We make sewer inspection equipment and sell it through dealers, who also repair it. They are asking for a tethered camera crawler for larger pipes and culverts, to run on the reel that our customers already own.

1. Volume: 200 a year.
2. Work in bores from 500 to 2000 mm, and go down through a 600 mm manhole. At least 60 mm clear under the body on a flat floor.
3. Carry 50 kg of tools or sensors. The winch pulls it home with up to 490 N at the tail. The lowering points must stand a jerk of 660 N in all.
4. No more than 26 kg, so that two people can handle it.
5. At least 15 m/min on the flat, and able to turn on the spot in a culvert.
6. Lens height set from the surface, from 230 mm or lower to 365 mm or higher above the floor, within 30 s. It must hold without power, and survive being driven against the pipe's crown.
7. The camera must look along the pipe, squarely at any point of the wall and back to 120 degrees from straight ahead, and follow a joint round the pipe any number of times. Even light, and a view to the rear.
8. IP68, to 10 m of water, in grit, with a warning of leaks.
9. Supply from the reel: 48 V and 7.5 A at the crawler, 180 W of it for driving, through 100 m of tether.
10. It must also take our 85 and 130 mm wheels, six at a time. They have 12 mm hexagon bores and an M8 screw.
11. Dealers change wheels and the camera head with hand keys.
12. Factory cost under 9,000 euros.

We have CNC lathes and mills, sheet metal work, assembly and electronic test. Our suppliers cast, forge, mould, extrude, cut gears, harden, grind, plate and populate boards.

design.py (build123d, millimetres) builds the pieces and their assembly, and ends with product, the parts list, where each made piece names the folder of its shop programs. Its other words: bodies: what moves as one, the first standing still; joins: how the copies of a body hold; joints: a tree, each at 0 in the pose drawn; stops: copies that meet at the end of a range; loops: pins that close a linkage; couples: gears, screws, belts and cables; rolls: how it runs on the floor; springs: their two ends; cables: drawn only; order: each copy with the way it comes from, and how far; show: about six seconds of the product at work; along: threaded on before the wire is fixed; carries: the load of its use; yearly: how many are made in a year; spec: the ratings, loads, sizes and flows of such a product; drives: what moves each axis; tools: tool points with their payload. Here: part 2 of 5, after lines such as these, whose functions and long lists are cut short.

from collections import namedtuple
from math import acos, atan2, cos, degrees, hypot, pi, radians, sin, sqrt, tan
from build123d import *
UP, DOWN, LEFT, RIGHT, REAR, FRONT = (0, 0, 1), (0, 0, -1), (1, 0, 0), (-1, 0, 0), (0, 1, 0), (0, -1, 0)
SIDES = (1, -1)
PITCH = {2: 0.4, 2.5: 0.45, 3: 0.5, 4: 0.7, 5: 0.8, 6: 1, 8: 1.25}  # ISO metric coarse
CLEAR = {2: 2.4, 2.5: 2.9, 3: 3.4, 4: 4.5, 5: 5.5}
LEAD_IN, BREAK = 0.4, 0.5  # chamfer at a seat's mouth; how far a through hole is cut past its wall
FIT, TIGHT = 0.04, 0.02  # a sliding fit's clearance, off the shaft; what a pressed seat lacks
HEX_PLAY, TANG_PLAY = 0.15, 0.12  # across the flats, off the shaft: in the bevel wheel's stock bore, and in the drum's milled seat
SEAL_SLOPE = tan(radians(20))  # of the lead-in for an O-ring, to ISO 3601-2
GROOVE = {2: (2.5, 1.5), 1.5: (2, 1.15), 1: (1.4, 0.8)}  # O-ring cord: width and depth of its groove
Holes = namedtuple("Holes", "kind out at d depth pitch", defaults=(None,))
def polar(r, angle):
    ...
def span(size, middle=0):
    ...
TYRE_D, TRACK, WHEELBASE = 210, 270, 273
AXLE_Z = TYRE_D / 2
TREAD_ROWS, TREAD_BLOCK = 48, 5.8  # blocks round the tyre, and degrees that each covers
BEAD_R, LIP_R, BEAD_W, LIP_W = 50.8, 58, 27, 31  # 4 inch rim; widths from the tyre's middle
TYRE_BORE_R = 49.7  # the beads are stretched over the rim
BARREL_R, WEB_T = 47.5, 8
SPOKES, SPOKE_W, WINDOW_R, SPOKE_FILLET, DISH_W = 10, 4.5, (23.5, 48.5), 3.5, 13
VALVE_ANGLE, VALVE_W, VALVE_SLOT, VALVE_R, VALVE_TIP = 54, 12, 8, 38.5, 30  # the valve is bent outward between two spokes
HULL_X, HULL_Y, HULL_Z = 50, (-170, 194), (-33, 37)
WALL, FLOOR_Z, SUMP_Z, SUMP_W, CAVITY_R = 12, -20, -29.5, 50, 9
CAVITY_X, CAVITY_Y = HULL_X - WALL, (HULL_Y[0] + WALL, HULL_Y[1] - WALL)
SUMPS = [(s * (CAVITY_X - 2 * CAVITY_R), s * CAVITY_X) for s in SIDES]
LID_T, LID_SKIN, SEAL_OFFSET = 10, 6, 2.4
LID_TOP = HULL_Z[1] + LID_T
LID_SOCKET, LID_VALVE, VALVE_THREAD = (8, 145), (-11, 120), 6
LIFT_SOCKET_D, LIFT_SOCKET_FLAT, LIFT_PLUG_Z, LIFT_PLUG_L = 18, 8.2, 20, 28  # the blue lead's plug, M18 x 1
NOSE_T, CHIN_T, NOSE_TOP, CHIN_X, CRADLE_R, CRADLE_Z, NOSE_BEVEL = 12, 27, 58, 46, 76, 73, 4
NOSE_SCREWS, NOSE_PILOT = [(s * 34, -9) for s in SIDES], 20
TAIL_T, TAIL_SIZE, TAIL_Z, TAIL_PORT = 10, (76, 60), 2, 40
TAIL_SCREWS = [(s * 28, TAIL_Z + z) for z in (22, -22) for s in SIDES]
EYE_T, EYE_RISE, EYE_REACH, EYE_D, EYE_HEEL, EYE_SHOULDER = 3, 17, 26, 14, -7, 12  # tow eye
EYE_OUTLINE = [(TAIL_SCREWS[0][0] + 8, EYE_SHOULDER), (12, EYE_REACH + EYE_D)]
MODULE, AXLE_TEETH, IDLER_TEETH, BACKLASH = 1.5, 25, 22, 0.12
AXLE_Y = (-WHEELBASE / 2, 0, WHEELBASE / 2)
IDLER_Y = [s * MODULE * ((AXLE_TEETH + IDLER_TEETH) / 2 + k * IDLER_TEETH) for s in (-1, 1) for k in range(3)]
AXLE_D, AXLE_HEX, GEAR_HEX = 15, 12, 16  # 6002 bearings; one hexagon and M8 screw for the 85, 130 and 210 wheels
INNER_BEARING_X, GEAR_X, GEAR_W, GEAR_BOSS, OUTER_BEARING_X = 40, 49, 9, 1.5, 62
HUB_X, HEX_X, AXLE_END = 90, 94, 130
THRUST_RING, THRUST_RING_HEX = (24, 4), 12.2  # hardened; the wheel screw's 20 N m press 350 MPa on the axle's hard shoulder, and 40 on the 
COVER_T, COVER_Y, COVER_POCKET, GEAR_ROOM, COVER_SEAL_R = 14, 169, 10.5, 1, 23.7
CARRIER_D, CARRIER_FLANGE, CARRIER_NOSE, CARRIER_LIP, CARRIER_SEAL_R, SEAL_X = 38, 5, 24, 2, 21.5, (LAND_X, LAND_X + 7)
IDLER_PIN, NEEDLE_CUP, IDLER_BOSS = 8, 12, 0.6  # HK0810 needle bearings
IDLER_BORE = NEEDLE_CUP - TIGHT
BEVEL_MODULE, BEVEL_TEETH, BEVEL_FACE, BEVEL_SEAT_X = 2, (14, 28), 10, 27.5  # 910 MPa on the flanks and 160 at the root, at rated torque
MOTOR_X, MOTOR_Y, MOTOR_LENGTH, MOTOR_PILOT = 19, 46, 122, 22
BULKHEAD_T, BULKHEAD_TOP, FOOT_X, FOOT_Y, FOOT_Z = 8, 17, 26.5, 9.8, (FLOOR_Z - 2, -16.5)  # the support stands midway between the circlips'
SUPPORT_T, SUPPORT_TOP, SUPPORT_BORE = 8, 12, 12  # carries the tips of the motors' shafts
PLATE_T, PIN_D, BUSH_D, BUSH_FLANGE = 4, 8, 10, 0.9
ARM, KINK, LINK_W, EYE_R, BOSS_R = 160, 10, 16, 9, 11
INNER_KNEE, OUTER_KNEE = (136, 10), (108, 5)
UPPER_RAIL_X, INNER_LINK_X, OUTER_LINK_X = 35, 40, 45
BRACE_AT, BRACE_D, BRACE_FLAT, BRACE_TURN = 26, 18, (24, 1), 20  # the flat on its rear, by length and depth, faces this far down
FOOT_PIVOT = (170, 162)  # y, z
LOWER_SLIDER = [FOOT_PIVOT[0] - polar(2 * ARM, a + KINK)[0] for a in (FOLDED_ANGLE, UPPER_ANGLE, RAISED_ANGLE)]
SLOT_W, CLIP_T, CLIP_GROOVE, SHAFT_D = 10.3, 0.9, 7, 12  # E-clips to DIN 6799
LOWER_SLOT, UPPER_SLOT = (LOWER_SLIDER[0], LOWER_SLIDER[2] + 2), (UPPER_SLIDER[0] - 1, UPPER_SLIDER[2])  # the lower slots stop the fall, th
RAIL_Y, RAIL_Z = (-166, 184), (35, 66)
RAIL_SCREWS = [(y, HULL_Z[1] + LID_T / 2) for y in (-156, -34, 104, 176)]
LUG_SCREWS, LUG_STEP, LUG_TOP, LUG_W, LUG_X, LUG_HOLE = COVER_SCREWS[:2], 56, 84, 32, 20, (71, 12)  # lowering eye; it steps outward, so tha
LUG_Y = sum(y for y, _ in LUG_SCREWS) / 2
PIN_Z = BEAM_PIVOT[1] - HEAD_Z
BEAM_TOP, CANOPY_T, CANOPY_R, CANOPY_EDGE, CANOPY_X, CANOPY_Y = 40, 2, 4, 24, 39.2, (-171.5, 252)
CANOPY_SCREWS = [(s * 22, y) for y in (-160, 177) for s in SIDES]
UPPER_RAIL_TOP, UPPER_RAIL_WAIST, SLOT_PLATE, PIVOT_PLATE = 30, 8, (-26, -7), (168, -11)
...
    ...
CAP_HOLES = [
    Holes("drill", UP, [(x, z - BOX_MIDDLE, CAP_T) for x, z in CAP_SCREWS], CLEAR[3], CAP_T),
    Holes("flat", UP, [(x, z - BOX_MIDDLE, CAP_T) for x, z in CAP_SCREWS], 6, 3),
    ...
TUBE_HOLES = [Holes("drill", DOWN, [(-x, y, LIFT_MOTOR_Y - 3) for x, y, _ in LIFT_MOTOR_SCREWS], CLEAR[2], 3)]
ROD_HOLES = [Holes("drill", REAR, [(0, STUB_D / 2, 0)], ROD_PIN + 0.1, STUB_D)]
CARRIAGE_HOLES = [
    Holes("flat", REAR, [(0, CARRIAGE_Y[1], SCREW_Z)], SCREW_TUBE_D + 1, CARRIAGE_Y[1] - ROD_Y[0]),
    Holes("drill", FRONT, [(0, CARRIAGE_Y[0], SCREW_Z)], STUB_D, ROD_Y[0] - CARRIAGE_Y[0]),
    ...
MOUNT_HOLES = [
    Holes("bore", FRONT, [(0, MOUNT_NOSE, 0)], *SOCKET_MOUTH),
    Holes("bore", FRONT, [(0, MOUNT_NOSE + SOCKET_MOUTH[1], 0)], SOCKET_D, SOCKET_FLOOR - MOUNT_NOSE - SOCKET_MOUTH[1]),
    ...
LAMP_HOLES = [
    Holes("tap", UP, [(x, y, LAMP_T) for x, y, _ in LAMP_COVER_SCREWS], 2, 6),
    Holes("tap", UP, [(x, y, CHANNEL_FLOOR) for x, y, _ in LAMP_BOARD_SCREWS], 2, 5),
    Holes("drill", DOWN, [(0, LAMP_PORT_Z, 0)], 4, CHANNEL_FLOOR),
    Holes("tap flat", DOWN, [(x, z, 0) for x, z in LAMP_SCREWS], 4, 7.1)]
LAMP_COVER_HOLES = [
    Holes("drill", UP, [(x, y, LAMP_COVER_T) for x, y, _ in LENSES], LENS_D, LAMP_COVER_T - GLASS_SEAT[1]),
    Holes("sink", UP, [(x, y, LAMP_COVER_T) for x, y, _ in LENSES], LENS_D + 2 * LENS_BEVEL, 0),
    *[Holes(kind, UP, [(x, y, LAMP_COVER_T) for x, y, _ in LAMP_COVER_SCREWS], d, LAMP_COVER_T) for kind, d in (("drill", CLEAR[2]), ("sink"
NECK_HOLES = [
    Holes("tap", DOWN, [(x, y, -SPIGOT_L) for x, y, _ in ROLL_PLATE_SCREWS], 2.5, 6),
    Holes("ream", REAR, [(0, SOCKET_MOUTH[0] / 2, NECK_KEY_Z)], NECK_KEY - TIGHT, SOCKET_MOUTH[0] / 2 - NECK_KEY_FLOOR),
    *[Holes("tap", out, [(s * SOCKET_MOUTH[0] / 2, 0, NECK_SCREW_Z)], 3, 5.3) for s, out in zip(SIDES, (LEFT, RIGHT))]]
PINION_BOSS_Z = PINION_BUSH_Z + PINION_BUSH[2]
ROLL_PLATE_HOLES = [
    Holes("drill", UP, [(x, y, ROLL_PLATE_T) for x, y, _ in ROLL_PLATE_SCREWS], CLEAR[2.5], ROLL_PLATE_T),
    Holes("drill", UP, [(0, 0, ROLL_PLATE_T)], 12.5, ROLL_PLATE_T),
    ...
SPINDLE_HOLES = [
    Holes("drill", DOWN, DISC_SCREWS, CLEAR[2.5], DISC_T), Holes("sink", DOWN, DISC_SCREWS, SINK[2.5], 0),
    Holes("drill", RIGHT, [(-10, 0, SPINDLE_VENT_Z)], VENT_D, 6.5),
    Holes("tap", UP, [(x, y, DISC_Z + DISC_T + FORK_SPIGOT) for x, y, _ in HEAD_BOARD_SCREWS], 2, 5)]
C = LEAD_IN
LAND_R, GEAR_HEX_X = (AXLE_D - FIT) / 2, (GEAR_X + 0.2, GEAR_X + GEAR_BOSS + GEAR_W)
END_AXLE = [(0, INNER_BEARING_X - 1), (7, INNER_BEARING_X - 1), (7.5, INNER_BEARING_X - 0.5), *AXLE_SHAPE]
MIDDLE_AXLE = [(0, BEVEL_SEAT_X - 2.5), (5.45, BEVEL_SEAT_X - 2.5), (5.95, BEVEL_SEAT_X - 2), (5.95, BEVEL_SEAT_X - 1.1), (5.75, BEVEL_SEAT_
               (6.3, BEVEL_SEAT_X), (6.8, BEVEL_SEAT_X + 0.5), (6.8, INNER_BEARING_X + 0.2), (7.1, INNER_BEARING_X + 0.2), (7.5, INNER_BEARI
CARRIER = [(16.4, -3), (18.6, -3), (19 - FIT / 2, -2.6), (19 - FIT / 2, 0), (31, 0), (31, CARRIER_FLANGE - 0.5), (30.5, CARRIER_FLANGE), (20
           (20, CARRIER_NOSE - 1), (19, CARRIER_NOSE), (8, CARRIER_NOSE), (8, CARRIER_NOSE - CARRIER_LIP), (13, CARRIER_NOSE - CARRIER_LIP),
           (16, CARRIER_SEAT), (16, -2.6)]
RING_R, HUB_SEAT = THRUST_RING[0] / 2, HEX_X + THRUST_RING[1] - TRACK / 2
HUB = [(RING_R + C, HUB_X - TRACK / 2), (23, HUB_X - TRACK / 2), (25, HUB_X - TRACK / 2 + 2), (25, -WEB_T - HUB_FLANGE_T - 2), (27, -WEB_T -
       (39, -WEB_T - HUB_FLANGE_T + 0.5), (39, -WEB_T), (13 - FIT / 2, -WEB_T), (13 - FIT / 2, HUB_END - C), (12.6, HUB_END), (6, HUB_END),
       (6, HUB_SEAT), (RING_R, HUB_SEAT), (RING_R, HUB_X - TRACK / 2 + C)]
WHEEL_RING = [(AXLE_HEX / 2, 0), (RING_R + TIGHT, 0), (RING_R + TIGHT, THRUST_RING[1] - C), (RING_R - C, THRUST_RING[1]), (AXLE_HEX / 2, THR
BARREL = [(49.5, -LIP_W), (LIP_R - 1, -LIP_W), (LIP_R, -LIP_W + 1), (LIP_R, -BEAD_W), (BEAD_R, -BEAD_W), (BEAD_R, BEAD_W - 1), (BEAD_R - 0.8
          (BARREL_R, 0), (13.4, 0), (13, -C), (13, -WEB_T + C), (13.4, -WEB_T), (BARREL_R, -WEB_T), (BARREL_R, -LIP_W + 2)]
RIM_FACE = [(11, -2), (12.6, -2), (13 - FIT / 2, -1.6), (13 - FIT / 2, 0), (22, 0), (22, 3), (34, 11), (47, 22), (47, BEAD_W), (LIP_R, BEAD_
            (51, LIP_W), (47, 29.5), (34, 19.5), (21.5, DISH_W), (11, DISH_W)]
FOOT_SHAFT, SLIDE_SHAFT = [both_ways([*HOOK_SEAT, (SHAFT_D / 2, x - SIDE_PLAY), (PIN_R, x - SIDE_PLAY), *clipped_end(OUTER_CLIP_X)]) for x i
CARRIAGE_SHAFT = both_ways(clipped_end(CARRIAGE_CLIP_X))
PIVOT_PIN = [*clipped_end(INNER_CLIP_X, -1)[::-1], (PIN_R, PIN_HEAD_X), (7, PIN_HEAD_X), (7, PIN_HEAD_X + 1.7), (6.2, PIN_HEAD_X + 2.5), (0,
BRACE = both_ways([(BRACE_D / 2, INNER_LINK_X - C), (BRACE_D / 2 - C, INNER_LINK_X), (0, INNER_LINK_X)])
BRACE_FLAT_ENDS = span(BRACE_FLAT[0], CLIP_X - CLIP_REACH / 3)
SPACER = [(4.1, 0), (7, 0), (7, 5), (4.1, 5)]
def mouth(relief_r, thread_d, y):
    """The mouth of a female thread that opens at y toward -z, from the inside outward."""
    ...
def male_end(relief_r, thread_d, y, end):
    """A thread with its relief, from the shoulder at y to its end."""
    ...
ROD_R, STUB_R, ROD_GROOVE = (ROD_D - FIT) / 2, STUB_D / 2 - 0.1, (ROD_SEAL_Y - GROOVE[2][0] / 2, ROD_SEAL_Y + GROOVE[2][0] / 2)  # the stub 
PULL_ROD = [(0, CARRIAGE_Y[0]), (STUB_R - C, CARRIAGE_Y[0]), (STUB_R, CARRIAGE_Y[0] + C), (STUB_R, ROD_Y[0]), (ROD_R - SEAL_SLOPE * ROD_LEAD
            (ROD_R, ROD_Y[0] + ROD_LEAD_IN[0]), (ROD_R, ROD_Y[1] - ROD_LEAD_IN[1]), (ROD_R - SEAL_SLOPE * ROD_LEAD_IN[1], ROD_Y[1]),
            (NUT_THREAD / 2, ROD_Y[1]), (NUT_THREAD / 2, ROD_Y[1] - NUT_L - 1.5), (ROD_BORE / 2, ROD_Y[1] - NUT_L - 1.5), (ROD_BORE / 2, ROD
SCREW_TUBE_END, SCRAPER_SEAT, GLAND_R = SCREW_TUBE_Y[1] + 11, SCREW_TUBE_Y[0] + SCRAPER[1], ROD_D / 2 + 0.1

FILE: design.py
SCREW_TUBE = [(SCRAPER[0] / 2 + C, SCREW_TUBE_Y[0]), (SCREW_TUBE_D / 2 - C, SCREW_TUBE_Y[0]), (SCREW_TUBE_D / 2, SCREW_TUBE_Y[0] + C), (SCREW_TUBE_D / 2, SCREW_TUBE_Y[1]),
              *male_end(SMALL_RELIEF_R, SCREW_TUBE_THREAD, SCREW_TUBE_Y[1], SCREW_TUBE_END), (SCREW_TUBE_BORE / 2, SCREW_TUBE_END), (SCREW_TUBE_BORE / 2, GLAND_END + BREAK),
              (SCREW_TUBE_BORE / 2 - 0.1, GLAND_END + BREAK), (SCREW_TUBE_BORE / 2 - 0.1, GLAND_END), (GLAND_R, GLAND_END), (GLAND_R, ROD_GROOVE[1]),
              *[(ROD_GROOVE_R, y) for y in ROD_GROOVE[::-1]], (GLAND_R, ROD_GROOVE[0]), (GLAND_R, SCRAPER_SEAT + ROD_BUSH_L), (10, SCRAPER_SEAT + ROD_BUSH_L),
              (10, SCRAPER_SEAT + C), (10 + C, SCRAPER_SEAT), (SCRAPER[0] / 2, SCRAPER_SEAT), (SCRAPER[0] / 2, SCREW_TUBE_Y[0] + C)]
HOUSING_END, WASHER_SEAT_R = TUBE_Y + 12, THRUST_BEARING[1] / 2 + FIT / 2
THRUST_HOUSING = [*mouth(SMALL_RELIEF_R, SCREW_TUBE_THREAD, SCREW_TUBE_Y[1]), (TUBE_D / 2 - 1, SCREW_TUBE_Y[1]), (TUBE_D / 2, SCREW_TUBE_Y[1] + 1), (TUBE_D / 2, TUBE_Y),
                  *male_end(RELIEF_R, TUBE_THREAD, TUBE_Y, HOUSING_END), (11, HOUSING_END), (11, WEB_Y[1] + 2), (WASHER_SEAT_R, WEB_Y[1] + 2), (WASHER_SEAT_R, WEB_Y[1]),
                  (5 + C, WEB_Y[1]), (5, WEB_Y[1] - C),
                  (5, WEB_Y[0]), (WASHER_SEAT_R, WEB_Y[0]), (WASHER_SEAT_R, WEB_Y[0] - 2), (11.45, WEB_Y[0] - 2), (11.45, SCREW_TUBE_END + 1.5), (SCREW_TUBE_THREAD / 2, SCREW_TUBE_END + 1.5)]
TUBE_END, TUBE_THREAD_END = BOX_Y[0] + 10, HOUSING_END + 3
MOTOR_TUBE = [*mouth(RELIEF_R, TUBE_THREAD, TUBE_Y), (TUBE_D / 2 - C, TUBE_Y), (TUBE_D / 2, TUBE_Y + C), (TUBE_D / 2, BOX_Y[0]), *male_end(RELIEF_R, TUBE_THREAD, BOX_Y[0], TUBE_END),
              (TUBE_BORE / 2, TUBE_END), (TUBE_BORE / 2, LIFT_MOTOR_Y), (7, LIFT_MOTOR_Y), (7, LIFT_MOTOR_Y - 3), (13.45, LIFT_MOTOR_Y - 3), (13.45, TUBE_THREAD_END),
              (TUBE_THREAD / 2, TUBE_THREAD_END)]
CLUTCH_R, CUP_FLOOR, CUP_BORE_R = (CLUTCH_D - FIT) / 2, COUPLING_Y - CLUTCH_WEB, DISC_SPRING[0] / 2 + 0.2
LIFT_CLIP_Y, COUPLING_END = CUP_FLOOR - SPRING_FITTED - 0.8, (SCREW_END + 0.4, LIFT_MOTOR_Y - LIFT_SHAFT[1] + LIFT_FLAT)
COUPLING_BORE, COUPLING_FLAT, LIFT_CLIP_GROOVE = LIFT_SHAFT[0] + FIT, LIFT_SHAFT[0] / 2 - 0.48, (LIFT_CLIP_Y, LIFT_CLIP_Y + 0.9)
COUPLING = [(2.5, COUPLING_END[0]), (CLUTCH_R - 0.3, COUPLING_END[0]), (CLUTCH_R, COUPLING_END[0] + 0.3), (CLUTCH_R, LIFT_CLIP_GROOVE[0]), *[(3.8, y) for y in LIFT_CLIP_GROOVE],
            (CLUTCH_R, LIFT_CLIP_GROOVE[1]), (CLUTCH_R, COUPLING_Y), (COUPLING_D / 2, COUPLING_Y), (COUPLING_D / 2, COUPLING_END[1] - C), (COUPLING_D / 2 - C, COUPLING_END[1]),
            (2.5, COUPLING_END[1])]
CLUTCH_CUP = [(CUP_BORE_R + C, CUP_MOUTH), (CUP_D / 2, CUP_MOUTH), (CUP_D / 2, COUPLING_Y), (CLUTCH_D / 2 + 0.3, COUPLING_Y), (CLUTCH_D / 2, COUPLING_Y - 0.3), (CLUTCH_D / 2, CUP_FLOOR),
              (CUP_BORE_R, CUP_FLOOR), (CUP_BORE_R, CUP_MOUTH + C)]
LAMP_BODY = [(LAMP_R[0] + 1, 0), (LAMP_R[1] - 3, 0), (LAMP_R[1], 3), (LAMP_R[1], LAMP_T), (LAMP_R[0], LAMP_T), (LAMP_R[0], 1)]
SPIGOT_R, STEP_R, SPIGOT_END, NECK_GROOVE = (SOCKET_D - FIT) / 2, (SOCKET_MOUTH[0] - FIT) / 2, -SPIGOT_L - PLATE_RECESS, (-11, SOCKET_D / 2 - GROOVE[1.5][1])
NECK = [(16, -SPIGOT_L), (ROLL_PLATE_D / 2, -SPIGOT_L), (ROLL_PLATE_D / 2, SPIGOT_END + C), (ROLL_PLATE_D / 2 + C, SPIGOT_END), (SPIGOT_R - C, SPIGOT_END), (SPIGOT_R, SPIGOT_END + 0.8),
        (SPIGOT_R, NECK_GROOVE[0]), NECK_GROOVE[::-1], (NECK_GROOVE[1], NECK_GROOVE[0] + 2), (SPIGOT_R, NECK_GROOVE[0] + 2), (SPIGOT_R, -SOCKET_MOUTH[1]), (STEP_R, 0.5 - SOCKET_MOUTH[1]),
        (STEP_R, 0), (NECK_D / 2, 0), (NECK_D / 2, 4), (24.5, 5.5), (24.5, NECK_L - 1), (23.5, NECK_L), (17.9, NECK_L), (17.5, NECK_L - 1), (17.5, ROLL_SEAL_Z - 0.5), (16.4, ROLL_SEAL_Z - 0.5),
        (16, ROLL_SEAL_Z - 0.9), (16, ROLL_CLIP_Z + 1.3), (16.85, ROLL_CLIP_Z + 1.3), (16.85, ROLL_CLIP_Z), (16, ROLL_CLIP_Z), (16, ROLL_BEARING_Z[0]),
        (14.8, ROLL_BEARING_Z[0]), (14.8, ROLL_BEARING_Z[0] - 2), (16, ROLL_BEARING_Z[0] - 2)]
BEARING_SPACER = [(14.2, 0), (15.95, 0), (15.95, ROLL_BEARING_Z[1] - ROLL_BEARING_Z[0] - 7), (14.2, ROLL_BEARING_Z[1] - ROLL_BEARING_Z[0] - 7)]
DISC_FACE, FORK_SPIGOT_R, FORK_GROOVE_R = DISC_Z + DISC_T, (FORK_BORE - FIT) / 2, FORK_BORE / 2 - GROOVE[1.5][1]
SPINDLE = [(6.5, SPINDLE_END), (8.2, SPINDLE_END), (8.48, SPINDLE_END + 0.3), (8.48, ROLL_RING_Z), (8.1, ROLL_RING_Z), (8.1, ROLL_RING_Z + 1.1), (8.48, ROLL_RING_Z + 1.1),
           (8.48, ROLL_SHOULDER_Z), (9.6, ROLL_SHOULDER_Z), (10, ROLL_SHOULDER_Z + C), (10, ROLL_CLIP_Z), (10.7, ROLL_CLIP_Z), (11, ROLL_CLIP_Z + 1), (11, DISC_Z),
           (DISC_D / 2 - 0.5, DISC_Z), (DISC_D / 2, DISC_Z + 0.5),
           (DISC_D / 2, DISC_FACE), (FORK_SPIGOT_R, DISC_FACE), (FORK_SPIGOT_R, DISC_FACE + 2), (FORK_GROOVE_R, DISC_FACE + 2), (FORK_GROOVE_R, DISC_FACE + 4), (FORK_SPIGOT_R, DISC_FACE + 4),
           (FORK_SPIGOT_R, DISC_FACE + FORK_SPIGOT - 0.8), (FORK_SPIGOT_R - C, DISC_FACE + FORK_SPIGOT), (17, DISC_FACE + FORK_SPIGOT), (17, DISC_FACE), (SPINDLE_BORE / 2, DISC_FACE),
           (SPINDLE_BORE / 2, SPINDLE_BORE_Z + C), (SPINDLE_BORE / 2 + C, SPINDLE_BORE_Z), (6.5, SPINDLE_BORE_Z)]
COLLAR_Z = ROLL_SPRING_Z + ROLL_SPRING_FITTED
CLUTCH_COLLAR = [(GEAR_SEAT_D / 2, COLLAR_Z), (14, COLLAR_Z), (14, ROLL_SHOULDER_Z - 1), (11.2, ROLL_SHOULDER_Z - 1), (11.2, ROLL_SHOULDER_Z), (GEAR_SEAT_D / 2 + 0.2, ROLL_SHOULDER_Z),
                 (GEAR_SEAT_D / 2, ROLL_SHOULDER_Z - 0.2)]
SLEEVE_R = (SLEEVE_BORE - 2 * TIGHT) / 2
WEAR_SLEEVE = [(SLEEVE_R, SLEEVE_Z), (SLEEVE_D / 2 - 0.6, SLEEVE_Z), (SLEEVE_D / 2, SLEEVE_Z + 1.5), (SLEEVE_D / 2, DISC_Z), (SLEEVE_R + C, DISC_Z), (SLEEVE_R, DISC_Z - C)]
TRUNNION_SHAFT = [(TRUNNION_LAND / 2 - SEAL_SLOPE * TRUNNION_LEAD_IN, DRUM_Z), (TRUNNION_LAND / 2, DRUM_Z + TRUNNION_LEAD_IN), (TRUNNION_LAND / 2, PAN_BEARING_Z - 0.2),
                  (6, PAN_BEARING_Z + 0.2), (6, FORK_Z), (6.9, FORK_Z)]
CLUTCH_GROOVE, TRUNNION_TOP, TRUNNION_SEAT, TRUNNION_SEAT_D = (CLUTCH_CLIP_Z - 0.1, CLUTCH_CLIP_Z + 0.8), FORK_Z + 5.1, 29.5, 6
DRIVE_TRUNNION = [(1.7, TANG_END), (4.2, TANG_END), (4.5, TANG_END + 0.3), (4.5, DRUM_Z), *TRUNNION_SHAFT, (6.9, FORK_Z + 0.2), (8.5, FORK_Z + 0.2), (8.5, CLUTCH_Z), (CLUTCH_R, CLUTCH_Z),
                  (CLUTCH_R, CLUTCH_GROOVE[0]), *[(3.8, z) for z in CLUTCH_GROOVE], (CLUTCH_R, CLUTCH_GROOVE[1]), (CLUTCH_R, TRUNNION_TOP - 0.3), (CLUTCH_R - 0.3, TRUNNION_TOP),
                  (TRUNNION_SEAT_D / 2, TRUNNION_TOP), (TRUNNION_SEAT_D / 2, TRUNNION_SEAT), (1.7, TRUNNION_SEAT)]
CABLE_TRUNNION = [(TRUNNION_NECK / 2 + C, 18), (4.3, 18), (TRUNNION_THREAD / 2, 18.7), (TRUNNION_THREAD / 2, DRUM_Z - TRUNNION_RELIEF[1]),
                  (TRUNNION_RELIEF[0], DRUM_Z - TRUNNION_RELIEF[1]), (TRUNNION_RELIEF[0], DRUM_Z), *TRUNNION_SHAFT,
                  (6.9, FORK_Z + 0.5), (8.48, FORK_Z + 0.5), (8.48, FORK_Z + 2.5), (4.6, FORK_Z + 2.5), (TRUNNION_BORE / 2, FORK_Z + 1.3),  # flared for the lead
                  (TRUNNION_BORE / 2, PAN_RING_Z[0]), (TRUNNION_NECK / 2, PAN_RING_Z[0]), (TRUNNION_NECK / 2, 18 + C)]

DRUM_PORT = [(0, -DRUM_Z), (DRUM_MOUTH_R + SEAL_SLOPE * DRUM_LEAD_IN, -DRUM_Z), (DRUM_MOUTH_R, DRUM_LEAD_IN - DRUM_Z), (DRUM_MOUTH_R, TRUNNION_RELIEF[1] - DRUM_Z),
             (TRUNNION_THREAD / 2, TRUNNION_RELIEF[1] - DRUM_Z), (TRUNNION_THREAD / 2, -ROOM[1] / 2), (0, -ROOM[1] / 2)]  # takes the cable trunnion


def gear_blank(module, teeth, bore, width, boss=(0, 0)):
    """A gear's half section; boss: radius and length of a hub below its teeth."""
    tip, c = module * (teeth / 2 + 1), min(LEAD_IN, bore / 12)
    hub = [(boss[0], 0), (boss[0], boss[1])] if boss[1] else []
    return [(bore / 2 + c, 0), *hub, (tip, boss[1]), (tip, boss[1] + width), (bore / 2 + c, boss[1] + width), (bore / 2, boss[1] + width - c), (bore / 2, c)]


AXLE_GEAR = gear_blank(MODULE, AXLE_TEETH, GEAR_HEX, GEAR_W, (10.5, GEAR_BOSS))
IDLER_TIP, IDLER_W = MODULE * (IDLER_TEETH / 2 + 1), GEAR_W + 2 * IDLER_BOSS
IDLER_FACE = [(IDLER_BORE / 2, C), (IDLER_BORE / 2 + C, 0), (9, 0), (9, IDLER_BOSS), (IDLER_TIP, IDLER_BOSS)]
IDLER = IDLER_FACE + [(r, IDLER_W - z) for r, z in IDLER_FACE[::-1]]
ROLL_GEAR = gear_blank(FINE_MODULE, ROLL_TEETH, GEAR_SEAT_D, ROLL_GEAR_W, (11.2, ROLL_GEAR_BOSS))
PINION_BORE, PINION_FLAT = 3.04, 1.02  # on the motor's flatted shaft
PINION = [(1, 0), (FINE_MODULE * (PINION_TEETH / 2 + 1), 0), (FINE_MODULE * (PINION_TEETH / 2 + 1), PINION_W), (1, PINION_W)]
PAN_IDLER = gear_blank(FINE_MODULE, PAN_IDLER_TEETH, 3.03, PAN_IDLER_W)
PAN_GEAR = [(CLUTCH_D / 2 + 0.3, 0), (FINE_MODULE * (PAN_TEETH / 2 + 1), 0), (FINE_MODULE * (PAN_TEETH / 2 + 1), PAN_GEAR_W), (DISC_SPRING[0] / 2 + 0.2, PAN_GEAR_W),
            (DISC_SPRING[0] / 2 + 0.2, CLUTCH_WEB), (CLUTCH_D / 2, CLUTCH_WEB), (CLUTCH_D / 2, 0.3)]
HEX_CORNER = 0.5  # the radius that the quench wants in a hexagon's corners


# ---- Features, used inside BuildPart

def facing(at, out):
    return Location(Plane(origin=at, z_dir=out))


def drill(table):
    """Cuts rows of holes: threads at their major diameter with the tap drill's depth beyond, seats with a lead-in."""
    below = dict(align=(Align.CENTER, Align.CENTER, Align.MAX), mode=Mode.SUBTRACT)
    for h in table:
        with Locations(*[facing(p, h.out) for p in h.at]):
            if h.kind == "sink":
                Cone(0.5, h.d / 2, h.d / 2 - 0.5, **below)
                continue
            Cylinder(h.d / 2, h.depth, **below)
            if h.kind in ("tap", "tap flat"):
                pitch = h.pitch or PITCH[h.d]
                Cylinder((h.d - pitch) / 2, h.depth + 1.6 * pitch, **below)
            if h.kind in ("bore", "ream") and h.d > 5:
                Cone(h.d / 2 - 0.1, h.d / 2 + LEAD_IN, LEAD_IN + 0.1, **below)


def turn(section, mode=Mode.ADD):
    """Revolves a half section (radius, z) about z."""
    with BuildSketch(Plane.XZ, mode=Mode.PRIVATE) as half:
        with BuildLine():
            Polyline(*section, close=True)
        make_face()
    revolve(half.sketch, axis=Axis.Z, mode=mode)


def slab(plane, depth, u, v, r=0, mode=Mode.ADD):
    """Extrudes a rectangle from u[0] to u[1] and v[0] to v[1], with corner radius r."""
    with BuildSketch(plane, mode=Mode.PRIVATE) as outline:
        with Locations(((u[0] + u[1]) / 2, (v[0] + v[1]) / 2)):
            size = abs(u[1] - u[0]), abs(v[1] - v[0])
            RectangleRounded(*size, r) if 0 < r < min(size) / 2 else SlotOverall(max(size), min(size), 90 * (size[1] > size[0])) if r else Rectangle(*size)
    extrude(outline.sketch, depth, dir=plane.z_dir, mode=mode)


def rod(plane, d, length, mode=Mode.ADD):
    with Locations(plane.location):
        Cylinder(d / 2, abs(length), align=(Align.CENTER, Align.CENTER, Align.MIN if length > 0 else Align.MAX), mode=mode)


def hexagon(z, across, height, mode=Mode.ADD):
    with BuildSketch(Plane.XY.offset(z), mode=Mode.PRIVATE) as outline:
        RegularPolygon(across / 2, 6, major_radius=False)
    extrude(outline.sketch, height, mode=mode)


def seal_groove(plane, line, cord):
    """Sinks an O-ring groove into a face; line: length, width and corner radius of its middle."""
    (u, v, r), (w, depth) = line, GROOVE[cord]
    with BuildSketch(plane, mode=Mode.PRIVATE) as band:
        for k, mode in ((1, Mode.ADD), (-1, Mode.SUBTRACT)):
            if u == v == 2 * r:
                Circle(r + k * w / 2, mode=mode)
            elif v == 2 * r:
                SlotOverall(u + k * w, v + k * w, mode=mode)
            else:
                RectangleRounded(u + k * w, v + k * w, r + k * w / 2, mode=mode)
    extrude(band.sketch, -depth, mode=Mode.SUBTRACT)


def flank(module, teeth, backlash):
    """Three points (radius, half angle in degrees) on an involute flank of 20 degrees, and the root's radius."""
    pitch = module * teeth / 2
    base, root = pitch * cos(radians(20)), pitch - 1.25 * module
    involute = lambda r: tan(acos(base / r)) - acos(base / r)
    half = lambda r: degrees((pi * module / 2 - backlash) / (2 * pitch) + involute(pitch) - involute(r))
    return [(r, half(r)) for r in (max(base, root + 0.3 * module), pitch, pitch + module)], root


def cut_teeth(module, teeth, backlash, z, width):
    """Cuts involute gaps in a blank, with a tooth on +x."""
    (low, mid, tip), root = flank(module, teeth, backlash)
    gap = lambda p, way: polar(p[0], way * (180 / teeth - p[1]))
    foot, clear = (root, low[1] + degrees(0.15 * module / root)), (tip[0] + module, tip[1] / 2)
    with BuildSketch(mode=Mode.PRIVATE) as one:
        with BuildLine():
            for way in SIDES:
                ThreePointArc(gap(low, way), gap(mid, way), gap(tip, way))
            Polyline(gap(low, 1), gap(foot, 1), gap(foot, -1), gap(low, -1))
            Polyline(gap(tip, 1), gap(clear, 1), gap(clear, -1), gap(tip, -1))
        make_face()
    with BuildSketch(Plane.XY.offset(z), mode=Mode.PRIVATE) as gaps:
        with PolarLocations(0, teeth, 180 / teeth):
            add(one.sketch)
    extrude(gaps.sketch, width, dir=UP, mode=Mode.SUBTRACT)


def key_seat(r, z, width, length, depth):
    """A round-ended keyway on a shaft's +x side."""
    slab(Plane.YZ.offset(r - depth), depth + 1, span(width), span(length, z), width / 2, Mode.SUBTRACT)


def flatted_bore(ends, d, flat):
    """For a motor's shaft; the flat lies on the +x side."""
    with BuildSketch(Plane.XY.offset(ends[0]), mode=Mode.PRIVATE) as bore:
        Circle(d / 2)
        split(bisect_by=Plane.YZ.offset(flat), keep=Keep.BOTTOM)
    extrude(bore.sketch, ends[1] - ends[0], mode=Mode.SUBTRACT)


def turned(section, holes=()):
    with BuildPart() as piece:
        turn(section)
        drill(holes)
    return piece.part


def across_y(y):
    """A plane with x across and z up, that faces forward."""
    return Plane.XZ.offset(-y)


# ---- Hull

HULL_SEAL = (2 * (CAVITY_X + SEAL_OFFSET), CAVITY_Y[1] - CAVITY_Y[0] + 2 * SEAL_OFFSET, CAVITY_R + SEAL_OFFSET)
COVER_SEAL = (WHEELBASE + 2 * COVER_SEAL_R, 2 * COVER_SEAL_R, COVER_SEAL_R)
CARRIER_SEAL = (2 * CARRIER_SEAL_R, 2 * CARRIER_SEAL_R, CARRIER_SEAL_R)
TAIL_SEAL = (TAIL_PORT + 6, TAIL_PORT + 6, TAIL_PORT / 2 + 3)
BOX_SEAL = (BOX_CAVITY[0] + 4, BOX_CAVITY[1] + 4, 8.5)
CHEEK_SEAL = (2 * CHEEK_SEAL_R - CHEEK_POCKET_X, 2 * CHEEK_SEAL_R, CHEEK_SEAL_R)
WINDOW_SEAL = (ROOM[0] + 4, ROOM[1] + 4, ROOM_R + 2)
HULL_MIDDLE = sum(HULL_Y) / 2


def make_hull():
    with BuildPart() as hull:
        slab(Plane.XY.offset(HULL_Z[0]), HULL_Z[1] - HULL_Z[0], span(2 * HULL_X), HULL_Y)
        slab(Plane.XY.offset(FLOOR_Z), HULL_Z[1] - FLOOR_Z, span(2 * CAVITY_X), CAVITY_Y, CAVITY_R, Mode.SUBTRACT)
        # a recess that locates the bulkhead, and a sump under each bevel wheel
        slab(Plane.XY.offset(FOOT_Z[0]), FLOOR_Z - FOOT_Z[0], span(2 * CAVITY_X), (FOOT_Y, MOTOR_Y + 20), CAVITY_R, Mode.SUBTRACT)
        for sump in SUMPS:
            slab(Plane.XY.offset(SUMP_Z), FLOOR_Z - SUMP_Z, sump, span(SUMP_W), CAVITY_R, Mode.SUBTRACT)
        seal_groove(Plane(origin=(0, HULL_MIDDLE, HULL_Z[1])), HULL_SEAL, 2)
        drill(HULL_HOLES)
    return hull.part


def make_lid():
    with BuildPart() as lid:
        slab(Plane.XY.offset(HULL_Z[1]), LID_T, span(2 * HULL_X), HULL_Y)
        slab(Plane.XY.offset(HULL_Z[1] - 2), 2, span(2 * CAVITY_X - 0.3), (CAVITY_Y[0] + 0.15, CAVITY_Y[1] - 0.15), CAVITY_R)  # pilot
        slab(Plane.XY.offset(HULL_Z[1] - 2), LID_T + 2 - LID_SKIN, span(2 * CAVITY_X - 8), (CAVITY_Y[0] + 4, CAVITY_Y[1] - 4), CAVITY_R, Mode.SUBTRACT)
        with BuildSketch(Plane(origin=(*LID_SOCKET, LID_TOP))):  # the flat clocks the lift's socket
            Circle(LIFT_SOCKET_D / 2 + 0.05)
            split(bisect_by=Plane.YZ.offset(LIFT_SOCKET_FLAT), keep=Keep.BOTTOM)
        extrude(amount=-LID_SKIN, mode=Mode.SUBTRACT)
        drill(LID_HOLES)
    return lid.part


def make_nose():
    """The front plate; its chin is hollowed to pass under the lamp ring."""
    with BuildPart() as nose:
        slab(across_y(0), NOSE_T, span(2 * HULL_X), (HULL_Z[0], NOSE_TOP))
        chamfer(nose.edges().filter_by(Axis.Z).group_by(Axis.Y)[0], NOSE_BEVEL)
        slab(across_y(-NOSE_T), CHIN_T - NOSE_T, span(2 * CHIN_X), (HULL_Z[0], NOSE_TOP))
        chamfer(nose.edges().group_by(Axis.Y)[0].filter_by(lambda e: e.center().Z < NOSE_TOP - 1), NOSE_BEVEL)
        rod(across_y(-NOSE_T).shift_origin((0, -NOSE_T, CRADLE_Z)), 2 * CRADLE_R, CHIN_T, Mode.SUBTRACT)
        rod(across_y(0), NOSE_PILOT - 0.1, -2)
        drill(NOSE_HOLES)
    return nose.part


def make_tail_plate():
    with BuildPart() as plate:
        slab(Plane.XY, TAIL_T, span(TAIL_SIZE[0]), span(TAIL_SIZE[1]), 4)
        rod(Plane.XY, TAIL_PORT - 0.1, -4)
        drill(TAIL_HOLES)
        seal_groove(Plane.XY.rotated((180, 0, 0)), TAIL_SEAL, 2)
    return plate.part


def make_tow_eye():  # takes the tether's tension link
    x, t, (wide, narrow) = TAIL_SCREWS[0][0], EYE_T, EYE_OUTLINE
    with BuildPart() as eye:
        with BuildSketch(Plane.YZ):
            with BuildLine():
                FilletPolyline((EYE_HEEL, t / 2), (EYE_RISE, t / 2), (EYE_RISE, narrow[1]), radius=1.5 * t)
            trace(line_width=t)
        extrude(amount=wide[0], both=True)
        with BuildSketch(Plane.XZ.offset(-EYE_RISE)):
            Polygon(wide, (wide[0], narrow[1]), narrow, align=None)
            mirror(about=Plane.YZ)
            with Locations((0, EYE_REACH)):
                Circle(EYE_D / 2)
        extrude(amount=t, both=True, mode=Mode.SUBTRACT)
        drill([Holes("drill", UP, [(s * x, 0, t) for s in SIDES], CLEAR[4], t)])
    return eye.part


def make_gear_cover():
    """x runs along the hull; the pocket follows the tips of the nine gears."""
    with BuildPart() as cover:
        slab(Plane.XY, COVER_T, span(2 * COVER_Y), span(-2 * HULL_Z[0]), 4)
        with BuildSketch():
            for places, teeth in ((AXLE_Y, AXLE_TEETH), (IDLER_Y, IDLER_TEETH)):
                with Locations(*[(y, 0) for y in places]):
                    Circle(MODULE * (teeth / 2 + 1) + GEAR_ROOM)
            Rectangle(WHEELBASE, 30)
        extrude(amount=COVER_POCKET, mode=Mode.SUBTRACT)
        seal_groove(Plane.XY.rotated((180, 0, 0)), COVER_SEAL, 2)
        for y in AXLE_Y:
            seal_groove(Plane(origin=(y, 0, COVER_T)), CARRIER_SEAL, 2)
        drill(COVER_HOLES)
    return cover.part


def make_seal_carrier():
    return turned(CARRIER, CARRIER_HOLES)


def make_bulkhead():
    with BuildPart() as bulkhead:
        slab(across_y(MOTOR_Y), BULKHEAD_T, span(2 * CAVITY_X - 0.1), (FOOT_Z[0], BULKHEAD_TOP))
        slab(across_y(MOTOR_Y), MOTOR_Y - FOOT_Y, span(2 * FOOT_X), FOOT_Z)
        drill(BULKHEAD_HOLES)
    return bulkhead.part


def make_pinion_support():
    with BuildPart() as support:
        slab(across_y(FOOT_Y + SUPPORT_T), SUPPORT_T, span(2 * FOOT_X), (FOOT_Z[1], SUPPORT_TOP), 2)
        drill(SUPPORT_HOLES)
    return support.part


WHEEL_FLATS, GEAR_FLATS, BEVEL_FLATS = (AXLE_HEX - FIT, HEX_X, AXLE_END), (GEAR_HEX - 2 * FIT, *GEAR_HEX_X), (AXLE_HEX - HEX_PLAY, BEVEL_SEAT_X, INNER_BEARING_X + 0.2)


def axle(section, *hexagons):
    """hexagons: across the flats, from, to. They bear 75 MPa at the most, at peak torque."""
    with BuildPart() as piece:
        turn(section)
        for flats, start, end in hexagons:
            with BuildSketch(Plane.XY.offset(start)):
                Circle(AXLE_D)
                RegularPolygon(flats / 2, 6, major_radius=False, mode=Mode.SUBTRACT)
            extrude(amount=end - start, mode=Mode.SUBTRACT)
        drill(AXLE_HOLES)
    return piece.part


def make_end_axle():
    return axle(END_AXLE, WHEEL_FLATS, GEAR_FLATS)


def make_middle_axle():
    return axle(MIDDLE_AXLE, WHEEL_FLATS, GEAR_FLATS, BEVEL_FLATS)

def gear(section, module, teeth, backlash):
    top = max(z for _, z in section)
    with BuildPart() as piece:
        turn(section)
        cut_teeth(module, teeth, backlash, min(z for r, z in section if r > module * teeth / 2), top)
    return piece.part


def make_axle_gear():
    with BuildPart() as piece:
        add(gear(AXLE_GEAR, MODULE, AXLE_TEETH, BACKLASH))
        with BuildSketch() as bore:
            RegularPolygon(GEAR_HEX / 2, 6, major_radius=False)
            fillet(bore.vertices(), HEX_CORNER)
        extrude(amount=GEAR_BOSS + GEAR_W, mode=Mode.SUBTRACT)
    return piece.part


def make_idler():
    return gear(IDLER, MODULE, IDLER_TEETH, BACKLASH)


# ---- Wheels

def make_hub_extender():
    with BuildPart() as hub:
        turn(HUB)
        hexagon(HUB_SEAT, AXLE_HEX, -HUB_SEAT, Mode.SUBTRACT)
        drill(HUB_HOLES)
    return hub.part


def make_thrust_ring():
    """Is pressed into the hub on a hexagon mandrel"""
    with BuildPart() as ring:
        turn(WHEEL_RING)
        with BuildSketch() as bore:
            RegularPolygon(THRUST_RING_HEX / 2, 6, major_radius=False)
            fillet(bore.vertices(), HEX_CORNER)
        extrude(amount=THRUST_RING[1], mode=Mode.SUBTRACT)
    return ring.part


def make_rim_barrel():
    with BuildPart() as barrel:
        turn(BARREL)
        slab(Plane.YZ.rotated((0, 0, VALVE_ANGLE)).offset(BARREL_R - 2), 8, span(VALVE_SLOT), (VALVE_W - 4, BEAD_W), mode=Mode.SUBTRACT)  # for the valve
        drill(BARREL_HOLES)
    return barrel.part


def make_rim_face():
    """The outer lip on ten dished spokes."""
    with BuildPart() as face:
        turn(RIM_FACE)
        with BuildSketch() as windows:
            Circle(WINDOW_R[1])
            Circle(WINDOW_R[0], mode=Mode.SUBTRACT)
            with PolarLocations(LIP_R / 2, SPOKES):
                Rectangle(LIP_R, SPOKE_W, mode=Mode.SUBTRACT)
            fillet(windows.vertices(), SPOKE_FILLET)
        extrude(amount=LIP_W, mode=Mode.SUBTRACT)
        drill(FACE_HOLES)
    return face.part


def tyre_section(bead, side, bulge, shoulder, crown):
    with BuildSketch(Plane.XZ, mode=Mode.PRIVATE) as section:
        with BuildLine():
            for s in SIDES:
                ThreePointArc(*[(r, s * w) for r, w in (side, bulge, shoulder)])
                ThreePointArc(*[(r, s * w) for r, w in (shoulder, (crown - 6.3, shoulder[1] - 9), (crown - 1.4, 13))])
            ThreePointArc((crown - 1.4, 13), (crown, 0), (crown - 1.4, -13))
            Polyline(side, (bead, side[1]), (bead, -side[1]), (side[0], -side[1]))
        make_face()
    return section.sketch


def make_tyre():
    """Pneumatic tyre 210 x 72 with its tube: five rows of blocks on the carcass."""
    r = TYRE_D / 2
    rows = [([(r - 5, -5), (r, -5), (r, 5), (r - 5, 5)], 0)]
    for s in SIDES:
        rows += [([(r - 5, s * 7), (r - 0.3, s * 7), (r - 2.4, s * 17), (r - 7.5, s * 16)], 1.2),
                 ([(r - 8, s * 17.5), (r - 3, s * 19), (r - 8, s * 27.5), (r - 18, s * 34), (r - 20, s * 32), (r - 11, s * 24)], 0)]
    with BuildPart(mode=Mode.PRIVATE) as blocks:
        for outline, stagger in rows:
            with BuildSketch(Plane.XZ.rotated((0, 0, stagger - TREAD_BLOCK / 2))):
                with BuildLine():
                    Polyline(*outline, close=True)
                make_face()
            revolve(axis=Axis.Z, revolution_arc=TREAD_BLOCK)
    with BuildPart() as tyre:
        revolve(tyre_section(TYRE_BORE_R, (LIP_R, BEAD_W), (74, 36), (86, 33), r - 3), axis=Axis.Z)
        revolve(tyre_section(BEAD_R + 4, (LIP_R + 2, BEAD_W - 5), (74, 31), (84, 28.5), r - 9), axis=Axis.Z, mode=Mode.SUBTRACT)  # the air in the tube
        with PolarLocations(0, TREAD_ROWS):
            add(blocks.part)
    return tyre.part


def make_tyre_valve():
    """Bent like a TR87; a 16 mm chuck goes on from the wheel's outside."""
    with BuildPart() as valve:
        with BuildLine(Plane.XZ):
            FilletPolyline((BEAD_R, VALVE_W), (VALVE_R, VALVE_W), (VALVE_R, VALVE_TIP - 2), radius=5)
        with BuildSketch(Plane.YZ.shift_origin((0, 0, VALVE_W)).offset(BEAD_R)):
            Circle(2.75)
        sweep()
        rod(Plane(origin=(VALVE_R, 0, VALVE_TIP)), 8, -8)
        rod(Plane.XY, 2 * TYRE_BORE_R, VALVE_TIP, Mode.INTERSECT)
    return valve.part


# ---- Scissor lift

def link(knee, holes):
    """A flat link about its middle pivot; the rear arm, along x, has a knee."""
    with BuildPart() as piece:
        with BuildSketch():
            for a, b in ((LINK_FRONT, (0, 0)), ((0, 0), knee), (knee, (ARM, 0))):
                with Locations(((a[0] + b[0]) / 2, (a[1] + b[1]) / 2)):
                    SlotCenterToCenter(hypot(b[0] - a[0], b[1] - a[1]), LINK_W, degrees(atan2(b[1] - a[1], b[0] - a[0])))
            with Locations(LINK_FRONT, (ARM, 0)):
                Circle(EYE_R)
            with Locations((BRACE_SEAT[0] / 5, BRACE_SEAT[1] / 5)):
                SlotCenterToCenter(2 * BRACE_AT, 2 * BOSS_R, KINK * 0.7)
        extrude(amount=PLATE_T)
        drill(holes)
    return piece.part


def make_left_inner_link():
    return link(INNER_KNEE, LEFT_LINK_HOLES)


def make_right_inner_link():
    return link(INNER_KNEE, RIGHT_LINK_HOLES)


def make_outer_link():
    return link(OUTER_KNEE, OUTER_LINK_HOLES)


def plate(corners, radius, holes, slot=None, seats=()):
    """A laser-cut plate with rounded corners, clearance holes for M4, and a slider's slot (ends, height)."""
    with BuildPart() as piece:
        with BuildSketch() as outline:
            with BuildLine():
                Polyline(*corners, close=True)
            make_face()
            fillet(outline.vertices(), radius)
            with Locations(*holes):
                Circle(CLEAR[4] / 2, mode=Mode.SUBTRACT)
        extrude(amount=PLATE_T, dir=UP)
        if slot:
            slab(Plane.XY, PLATE_T, (slot[0][0] - SLOT_W / 2, slot[0][1] + SLOT_W / 2), span(SLOT_W, slot[1]), SLOT_W / 2, Mode.SUBTRACT)
        drill(seats)
    return piece.part


def make_lower_rail():
    (front, rear), (low, high), waist = RAIL_Y, RAIL_Z, LID_TOP + 3
    corners = [(front, low), (rear, low), (rear, high), (FOOT_PIVOT[0] - 14, high), (FOOT_PIVOT[0] - 30, waist), (LOWER_SLIDER[2] + 28, waist),
               (LOWER_SLIDER[2] + 12, high), (LOWER_SLIDER[0] - 10, high), (front, high - 9)]
    return plate(corners, 3, RAIL_SCREWS, (LOWER_SLOT, FOOT_PIVOT[1] - AXLE_Z), LOWER_RAIL_HOLES)


def make_upper_rail():
    front, rear = MOUNT_Y[0] + 1, CANOPY_Y[1]
    corners = [(front, SLOT_PLATE[1]), SLOT_PLATE, (SLOT_PLATE[0], UPPER_RAIL_WAIST), (PIVOT_PLATE[0], UPPER_RAIL_WAIST), PIVOT_PLATE, (rear, PIVOT_PLATE[1]),
               (rear, UPPER_RAIL_TOP), (front, UPPER_RAIL_TOP)]
    return plate(corners, 3, BOX_RAIL_SCREWS + MOUNT_RAIL_SCREWS, (UPPER_SLOT, PIN_Z), UPPER_RAIL_HOLES)


def make_lowering_eye():
    """Takes the lowering rope's snap hook; it stands on two of the gear cover's screws, and fits either side."""
    (y, z), t, half = LUG_SCREWS[1], PLATE_T, LUG_W / 2
    u, foot = y - LUG_Y, LUG_STEP - 7
    corners = [(-u - 6, z - 6), (2 - u, z - 6), (12 - u, z + 5), (u - 12, z + 5), (u - 2, z - 6), (u + 6, z - 6), (u + 6, z + 13), (half + 4, foot), (-half - 4, foot), (-u - 6, z + 13)]
    with BuildPart() as eye:
        with BuildSketch(Plane.YZ.offset(-half)):
            with BuildLine():
                FilletPolyline((foot - 7, t / 2), (LUG_STEP, t / 2), (LUG_STEP, LUG_X), (LUG_TOP, LUG_X), radius=1.5 * t)
            trace(line_width=t)
        extrude(amount=LUG_W, dir=LEFT)
        fillet(eye.edges().filter_by(Axis.Z).group_by(Axis.Y)[-1], 12)
        add(plate(corners, 3, [(-u, z), (u, z)]))
        drill([Holes("drill", UP, [(0, LUG_HOLE[0], LUG_X + t / 2)], LUG_HOLE[1], t)])
    return eye.part


def make_foot_shaft():
    return turned(FOOT_SHAFT)


def make_slide_shaft():
    return turned(SLIDE_SHAFT)


def make_carriage_shaft():
    return turned(CARRIAGE_SHAFT)


def make_pivot_pin():
    return turned(PIVOT_PIN)


def make_brace():
    with BuildPart() as brace:
        turn(BRACE)
        slab(Plane.YZ.offset(BRACE_D / 2), -BRACE_FLAT[1], span(BRACE_D), BRACE_FLAT_ENDS, mode=Mode.SUBTRACT)
        drill(BRACE_HOLES)
    return brace.part


def make_spacer():
    return turned(SPACER)


# ---- Beam

def make_junction_box():
    with BuildPart() as box:
        slab(across_y(BOX_Y[1]), BOX_Y[1] - BOX_Y[0], span(2 * UPPER_RAIL_X), (BOX_BOTTOM, BEAM_TOP))
        slab(across_y(BOX_Y[1]), BOX_DEPTH, span(BOX_CAVITY[0]), span(BOX_CAVITY[1], BOX_MIDDLE), 6.5, Mode.SUBTRACT)
        seal_groove(Plane(origin=(0, BOX_Y[1], BOX_MIDDLE), x_dir=LEFT, z_dir=REAR), BOX_SEAL, 1.5)
        drill(BOX_HOLES)
    return box.part


def make_rear_cap():
    with BuildPart() as cap:
        slab(Plane.XY, CAP_T, span(2 * UPPER_RAIL_X - 0.4), span(BEAM_TOP - BOX_BOTTOM - 0.4), 2)
        slab(Plane.XY, -2, span(BOX_CAVITY[0] - 0.2), span(BOX_CAVITY[1] - 0.2), 6.5)  # pilot
        drill(CAP_HOLES)
    return cap.part


def make_canopy():
    mid = CANOPY_X + CANOPY_T / 2
    with BuildPart() as canopy:
        with BuildSketch(across_y(CANOPY_Y[1])):
            with BuildLine():
                FilletPolyline((-mid, CANOPY_EDGE), (-mid, BEAM_TOP + CANOPY_T / 2), (mid, BEAM_TOP + CANOPY_T / 2), (mid, CANOPY_EDGE), radius=CANOPY_R + CANOPY_T / 2)
            trace(line_width=CANOPY_T)
        extrude(amount=CANOPY_Y[1] - CANOPY_Y[0], dir=FRONT)
        drill([Holes("drill", UP, [(x, y, BEAM_TOP + CANOPY_T) for x, y in CANOPY_SCREWS], CLEAR[4], CANOPY_T)])
    return canopy.part


def make_motor_tube():
    return turned(MOTOR_TUBE, TUBE_HOLES)


def make_thrust_housing():
    return turned(THRUST_HOUSING)


def make_screw_tube():
    return turned(SCREW_TUBE)


def make_pull_rod():
    """Closed at the front, so that screw and nut stay in the dry."""
    return turned(PULL_ROD, ROD_HOLES)


def make_coupling():
    with BuildPart() as coupling:
        turn(COUPLING)
        flatted_bore(COUPLING_END, COUPLING_BORE, COUPLING_FLAT)
    return coupling.part


def make_clutch_cup():
    with BuildPart() as cup:
        turn(CLUTCH_CUP)
        slab(Plane.XY.offset(CUP_MOUTH), CUP_SLOT[1], span(CUP_D + 1), span(CUP_SLOT[0]), mode=Mode.SUBTRACT)
    return cup.part


GUIDE_LENGTH = BOX_Y[0] - MOUNT_Y[1] + 2 * GUIDE_SOCKET - 0.4
GUIDE_R, GUIDE_GROOVE_R, GUIDE_GROOVE = GUIDE_D / 2 - 0.03, GUIDE_D / 2 - GROOVE[1][1], span(GROOVE[1][0], GUIDE_SEAL_Z)
GUIDE_END = [(GUIDE_BORE / 2, 0), (4.5, 0), (GUIDE_R, 0.5), (GUIDE_R, GUIDE_GROOVE[0]), *[(GUIDE_GROOVE_R, z) for z in GUIDE_GROOVE], (GUIDE_R, GUIDE_GROOVE[1])]
GUIDE_TUBE = GUIDE_END + [(r, GUIDE_LENGTH - z) for r, z in GUIDE_END[::-1]]


def make_guide_tube():
    return turned(GUIDE_TUBE)


def make_carriage():
    with BuildPart() as carriage:
        slab(across_y(CARRIAGE_Y[1]), CARRIAGE_Y[1] - CARRIAGE_Y[0], span(2 * CARRIAGE_X), CARRIAGE_Z)
        drill(CARRIAGE_HOLES)
    return carriage.part


def make_head_mount():
    """Closes the beam's front: a socket for the head, and a flange for the lamp ring."""
    with BuildPart() as mount:
        with BuildSketch(across_y(MOUNT_Y[1])):
            Polygon((-UPPER_RAIL_X, BEAM_TOP), (-UPPER_RAIL_X, -12), (-18, -MOUNT_R - 0.5), (18, -MOUNT_R - 0.5), (UPPER_RAIL_X, -12), (UPPER_RAIL_X, BEAM_TOP), align=None)
        extrude(amount=MOUNT_Y[1] - MOUNT_Y[0], dir=FRONT)
        slab(across_y(MOUNT_Y[0]), -LAMP_FLANGE[2], span(2 * LAMP_FLANGE[0]), (BEAM_TOP - 10, LAMP_FLANGE[1]), 5)
        rod(across_y(MOUNT_Y[0]), 2 * MOUNT_R, MOUNT_Y[0] - MOUNT_NOSE)
        chamfer(mount.edges().group_by(Axis.Y)[0], 1.5)
        slab(across_y(MOUNT_NOSE), NECK_KEY_Z - 2, span(NECK_KEY + 0.1), (0, MOUNT_R), mode=Mode.SUBTRACT)  # notch for the neck's key
        drill(MOUNT_HOLES)
    return mount.part


# ---- Lamp ring

LAMP_SEALS, GLASS_SEAT_R = [(2 * r, 2 * r, r) for r in LAMP_SEAL_R], (GLASS_R[0] - GLASS_SEAT[0], GLASS_R[1] + GLASS_SEAT[0])


def make_lamp_ring():
    with BuildPart() as ring:
        turn(LAMP_BODY)
        turn([(CHANNEL_R[0], CHANNEL_FLOOR), (CHANNEL_R[1], CHANNEL_FLOOR), (CHANNEL_R[1], LAMP_T), (CHANNEL_R[0], LAMP_T)], Mode.SUBTRACT)
        for line in LAMP_SEALS:
            seal_groove(Plane.XY.offset(LAMP_T), line, 1.5)
        drill(LAMP_HOLES)
    return ring.part


def make_lamp_cover():
    with BuildPart() as cover:
        with BuildSketch():
            Circle(LAMP_R[1])
            Circle(LAMP_R[0], mode=Mode.SUBTRACT)
        extrude(amount=LAMP_COVER_T)
        with BuildSketch():  # the seat of the glass
            Circle(GLASS_SEAT_R[1])
            Circle(GLASS_SEAT_R[0], mode=Mode.SUBTRACT)
        extrude(amount=GLASS_SEAT[1], mode=Mode.SUBTRACT)
        drill(LAMP_COVER_HOLES)
    return cover.part


# ---- Head

def make_neck():
    with BuildPart() as neck:
        turn(NECK)
        rod(Plane(origin=(0, -ROLL_MOTOR_AT, -SPIGOT_L)), *PINION_ROOM, Mode.SUBTRACT)  # room for the pinion
        drill(NECK_HOLES)
        with Locations(facing((0, NECK_KEY_FLOOR, NECK_KEY_Z), REAR)):  # the drill's point under the key
            Cone(0.1, NECK_KEY / 2 - 0.1, 0.8, align=(Align.CENTER, Align.CENTER, Align.MAX), mode=Mode.SUBTRACT)
    return neck.part


def make_bearing_spacer():
    return turned(BEARING_SPACER)


def make_roll_plate():
    """Its rim centres it in the neck, which sets the roll gears' distance."""
    with BuildPart() as piece:
        rod(Plane.XY, ROLL_PLATE_D - FIT, ROLL_PLATE_T)
        rod(Plane(origin=(0, -ROLL_MOTOR_AT, 0)), PINION_BOSS, PINION_BOSS_Z)
        drill(ROLL_PLATE_HOLES)
    return piece.part


TAB_SLOT = (GEAR_SEAT_D / 2, SPINDLE_END, WASHER_TAB[0] + 0.2, 2 * (ROLL_GEAR_Z - SPINDLE_END + 2), WASHER_TAB[1] + 0.2)  # open at the spindle's end


def make_roll_spindle():
    """Hollow for the slip ring; its disc closes the fork."""
    with BuildPart() as spindle:
        turn(SPINDLE)
        key_seat(*TAB_SLOT)
        drill(SPINDLE_HOLES)
    return spindle.part


def make_wear_sleeve():
    return turned(WEAR_SLEEVE)


def make_roll_gear():
    return gear(ROLL_GEAR, FINE_MODULE, ROLL_TEETH, FINE_BACKLASH)


def make_clutch_collar():
    """Seats the roll clutch's springs, and keeps the spindle in its bearings"""
    return turned(CLUTCH_COLLAR)


def make_tab_washer():
    with BuildPart() as washer:
        rod(Plane.XY, *TAB_WASHER)
        rod(Plane.XY, GEAR_SEAT_D + 0.2, TAB_WASHER[1], Mode.SUBTRACT)
        slab(Plane.XY, TAB_WASHER[1], (GEAR_SEAT_D / 2 - WASHER_TAB[1], GEAR_SEAT_D / 2 + 1), span(WASHER_TAB[0]))
    return washer.part


def make_pinion():
    with BuildPart() as pinion:
        add(gear(PINION, FINE_MODULE, PINION_TEETH, FINE_BACKLASH))
        flatted_bore((0, PINION_W), PINION_BORE, PINION_FLAT)
    return pinion.part


def make_pan_idler():
    return gear(PAN_IDLER, FINE_MODULE, PAN_IDLER_TEETH, FINE_BACKLASH)


def make_pan_gear():
    return gear(PAN_GEAR, FINE_MODULE, PAN_TEETH, FINE_BACKLASH)
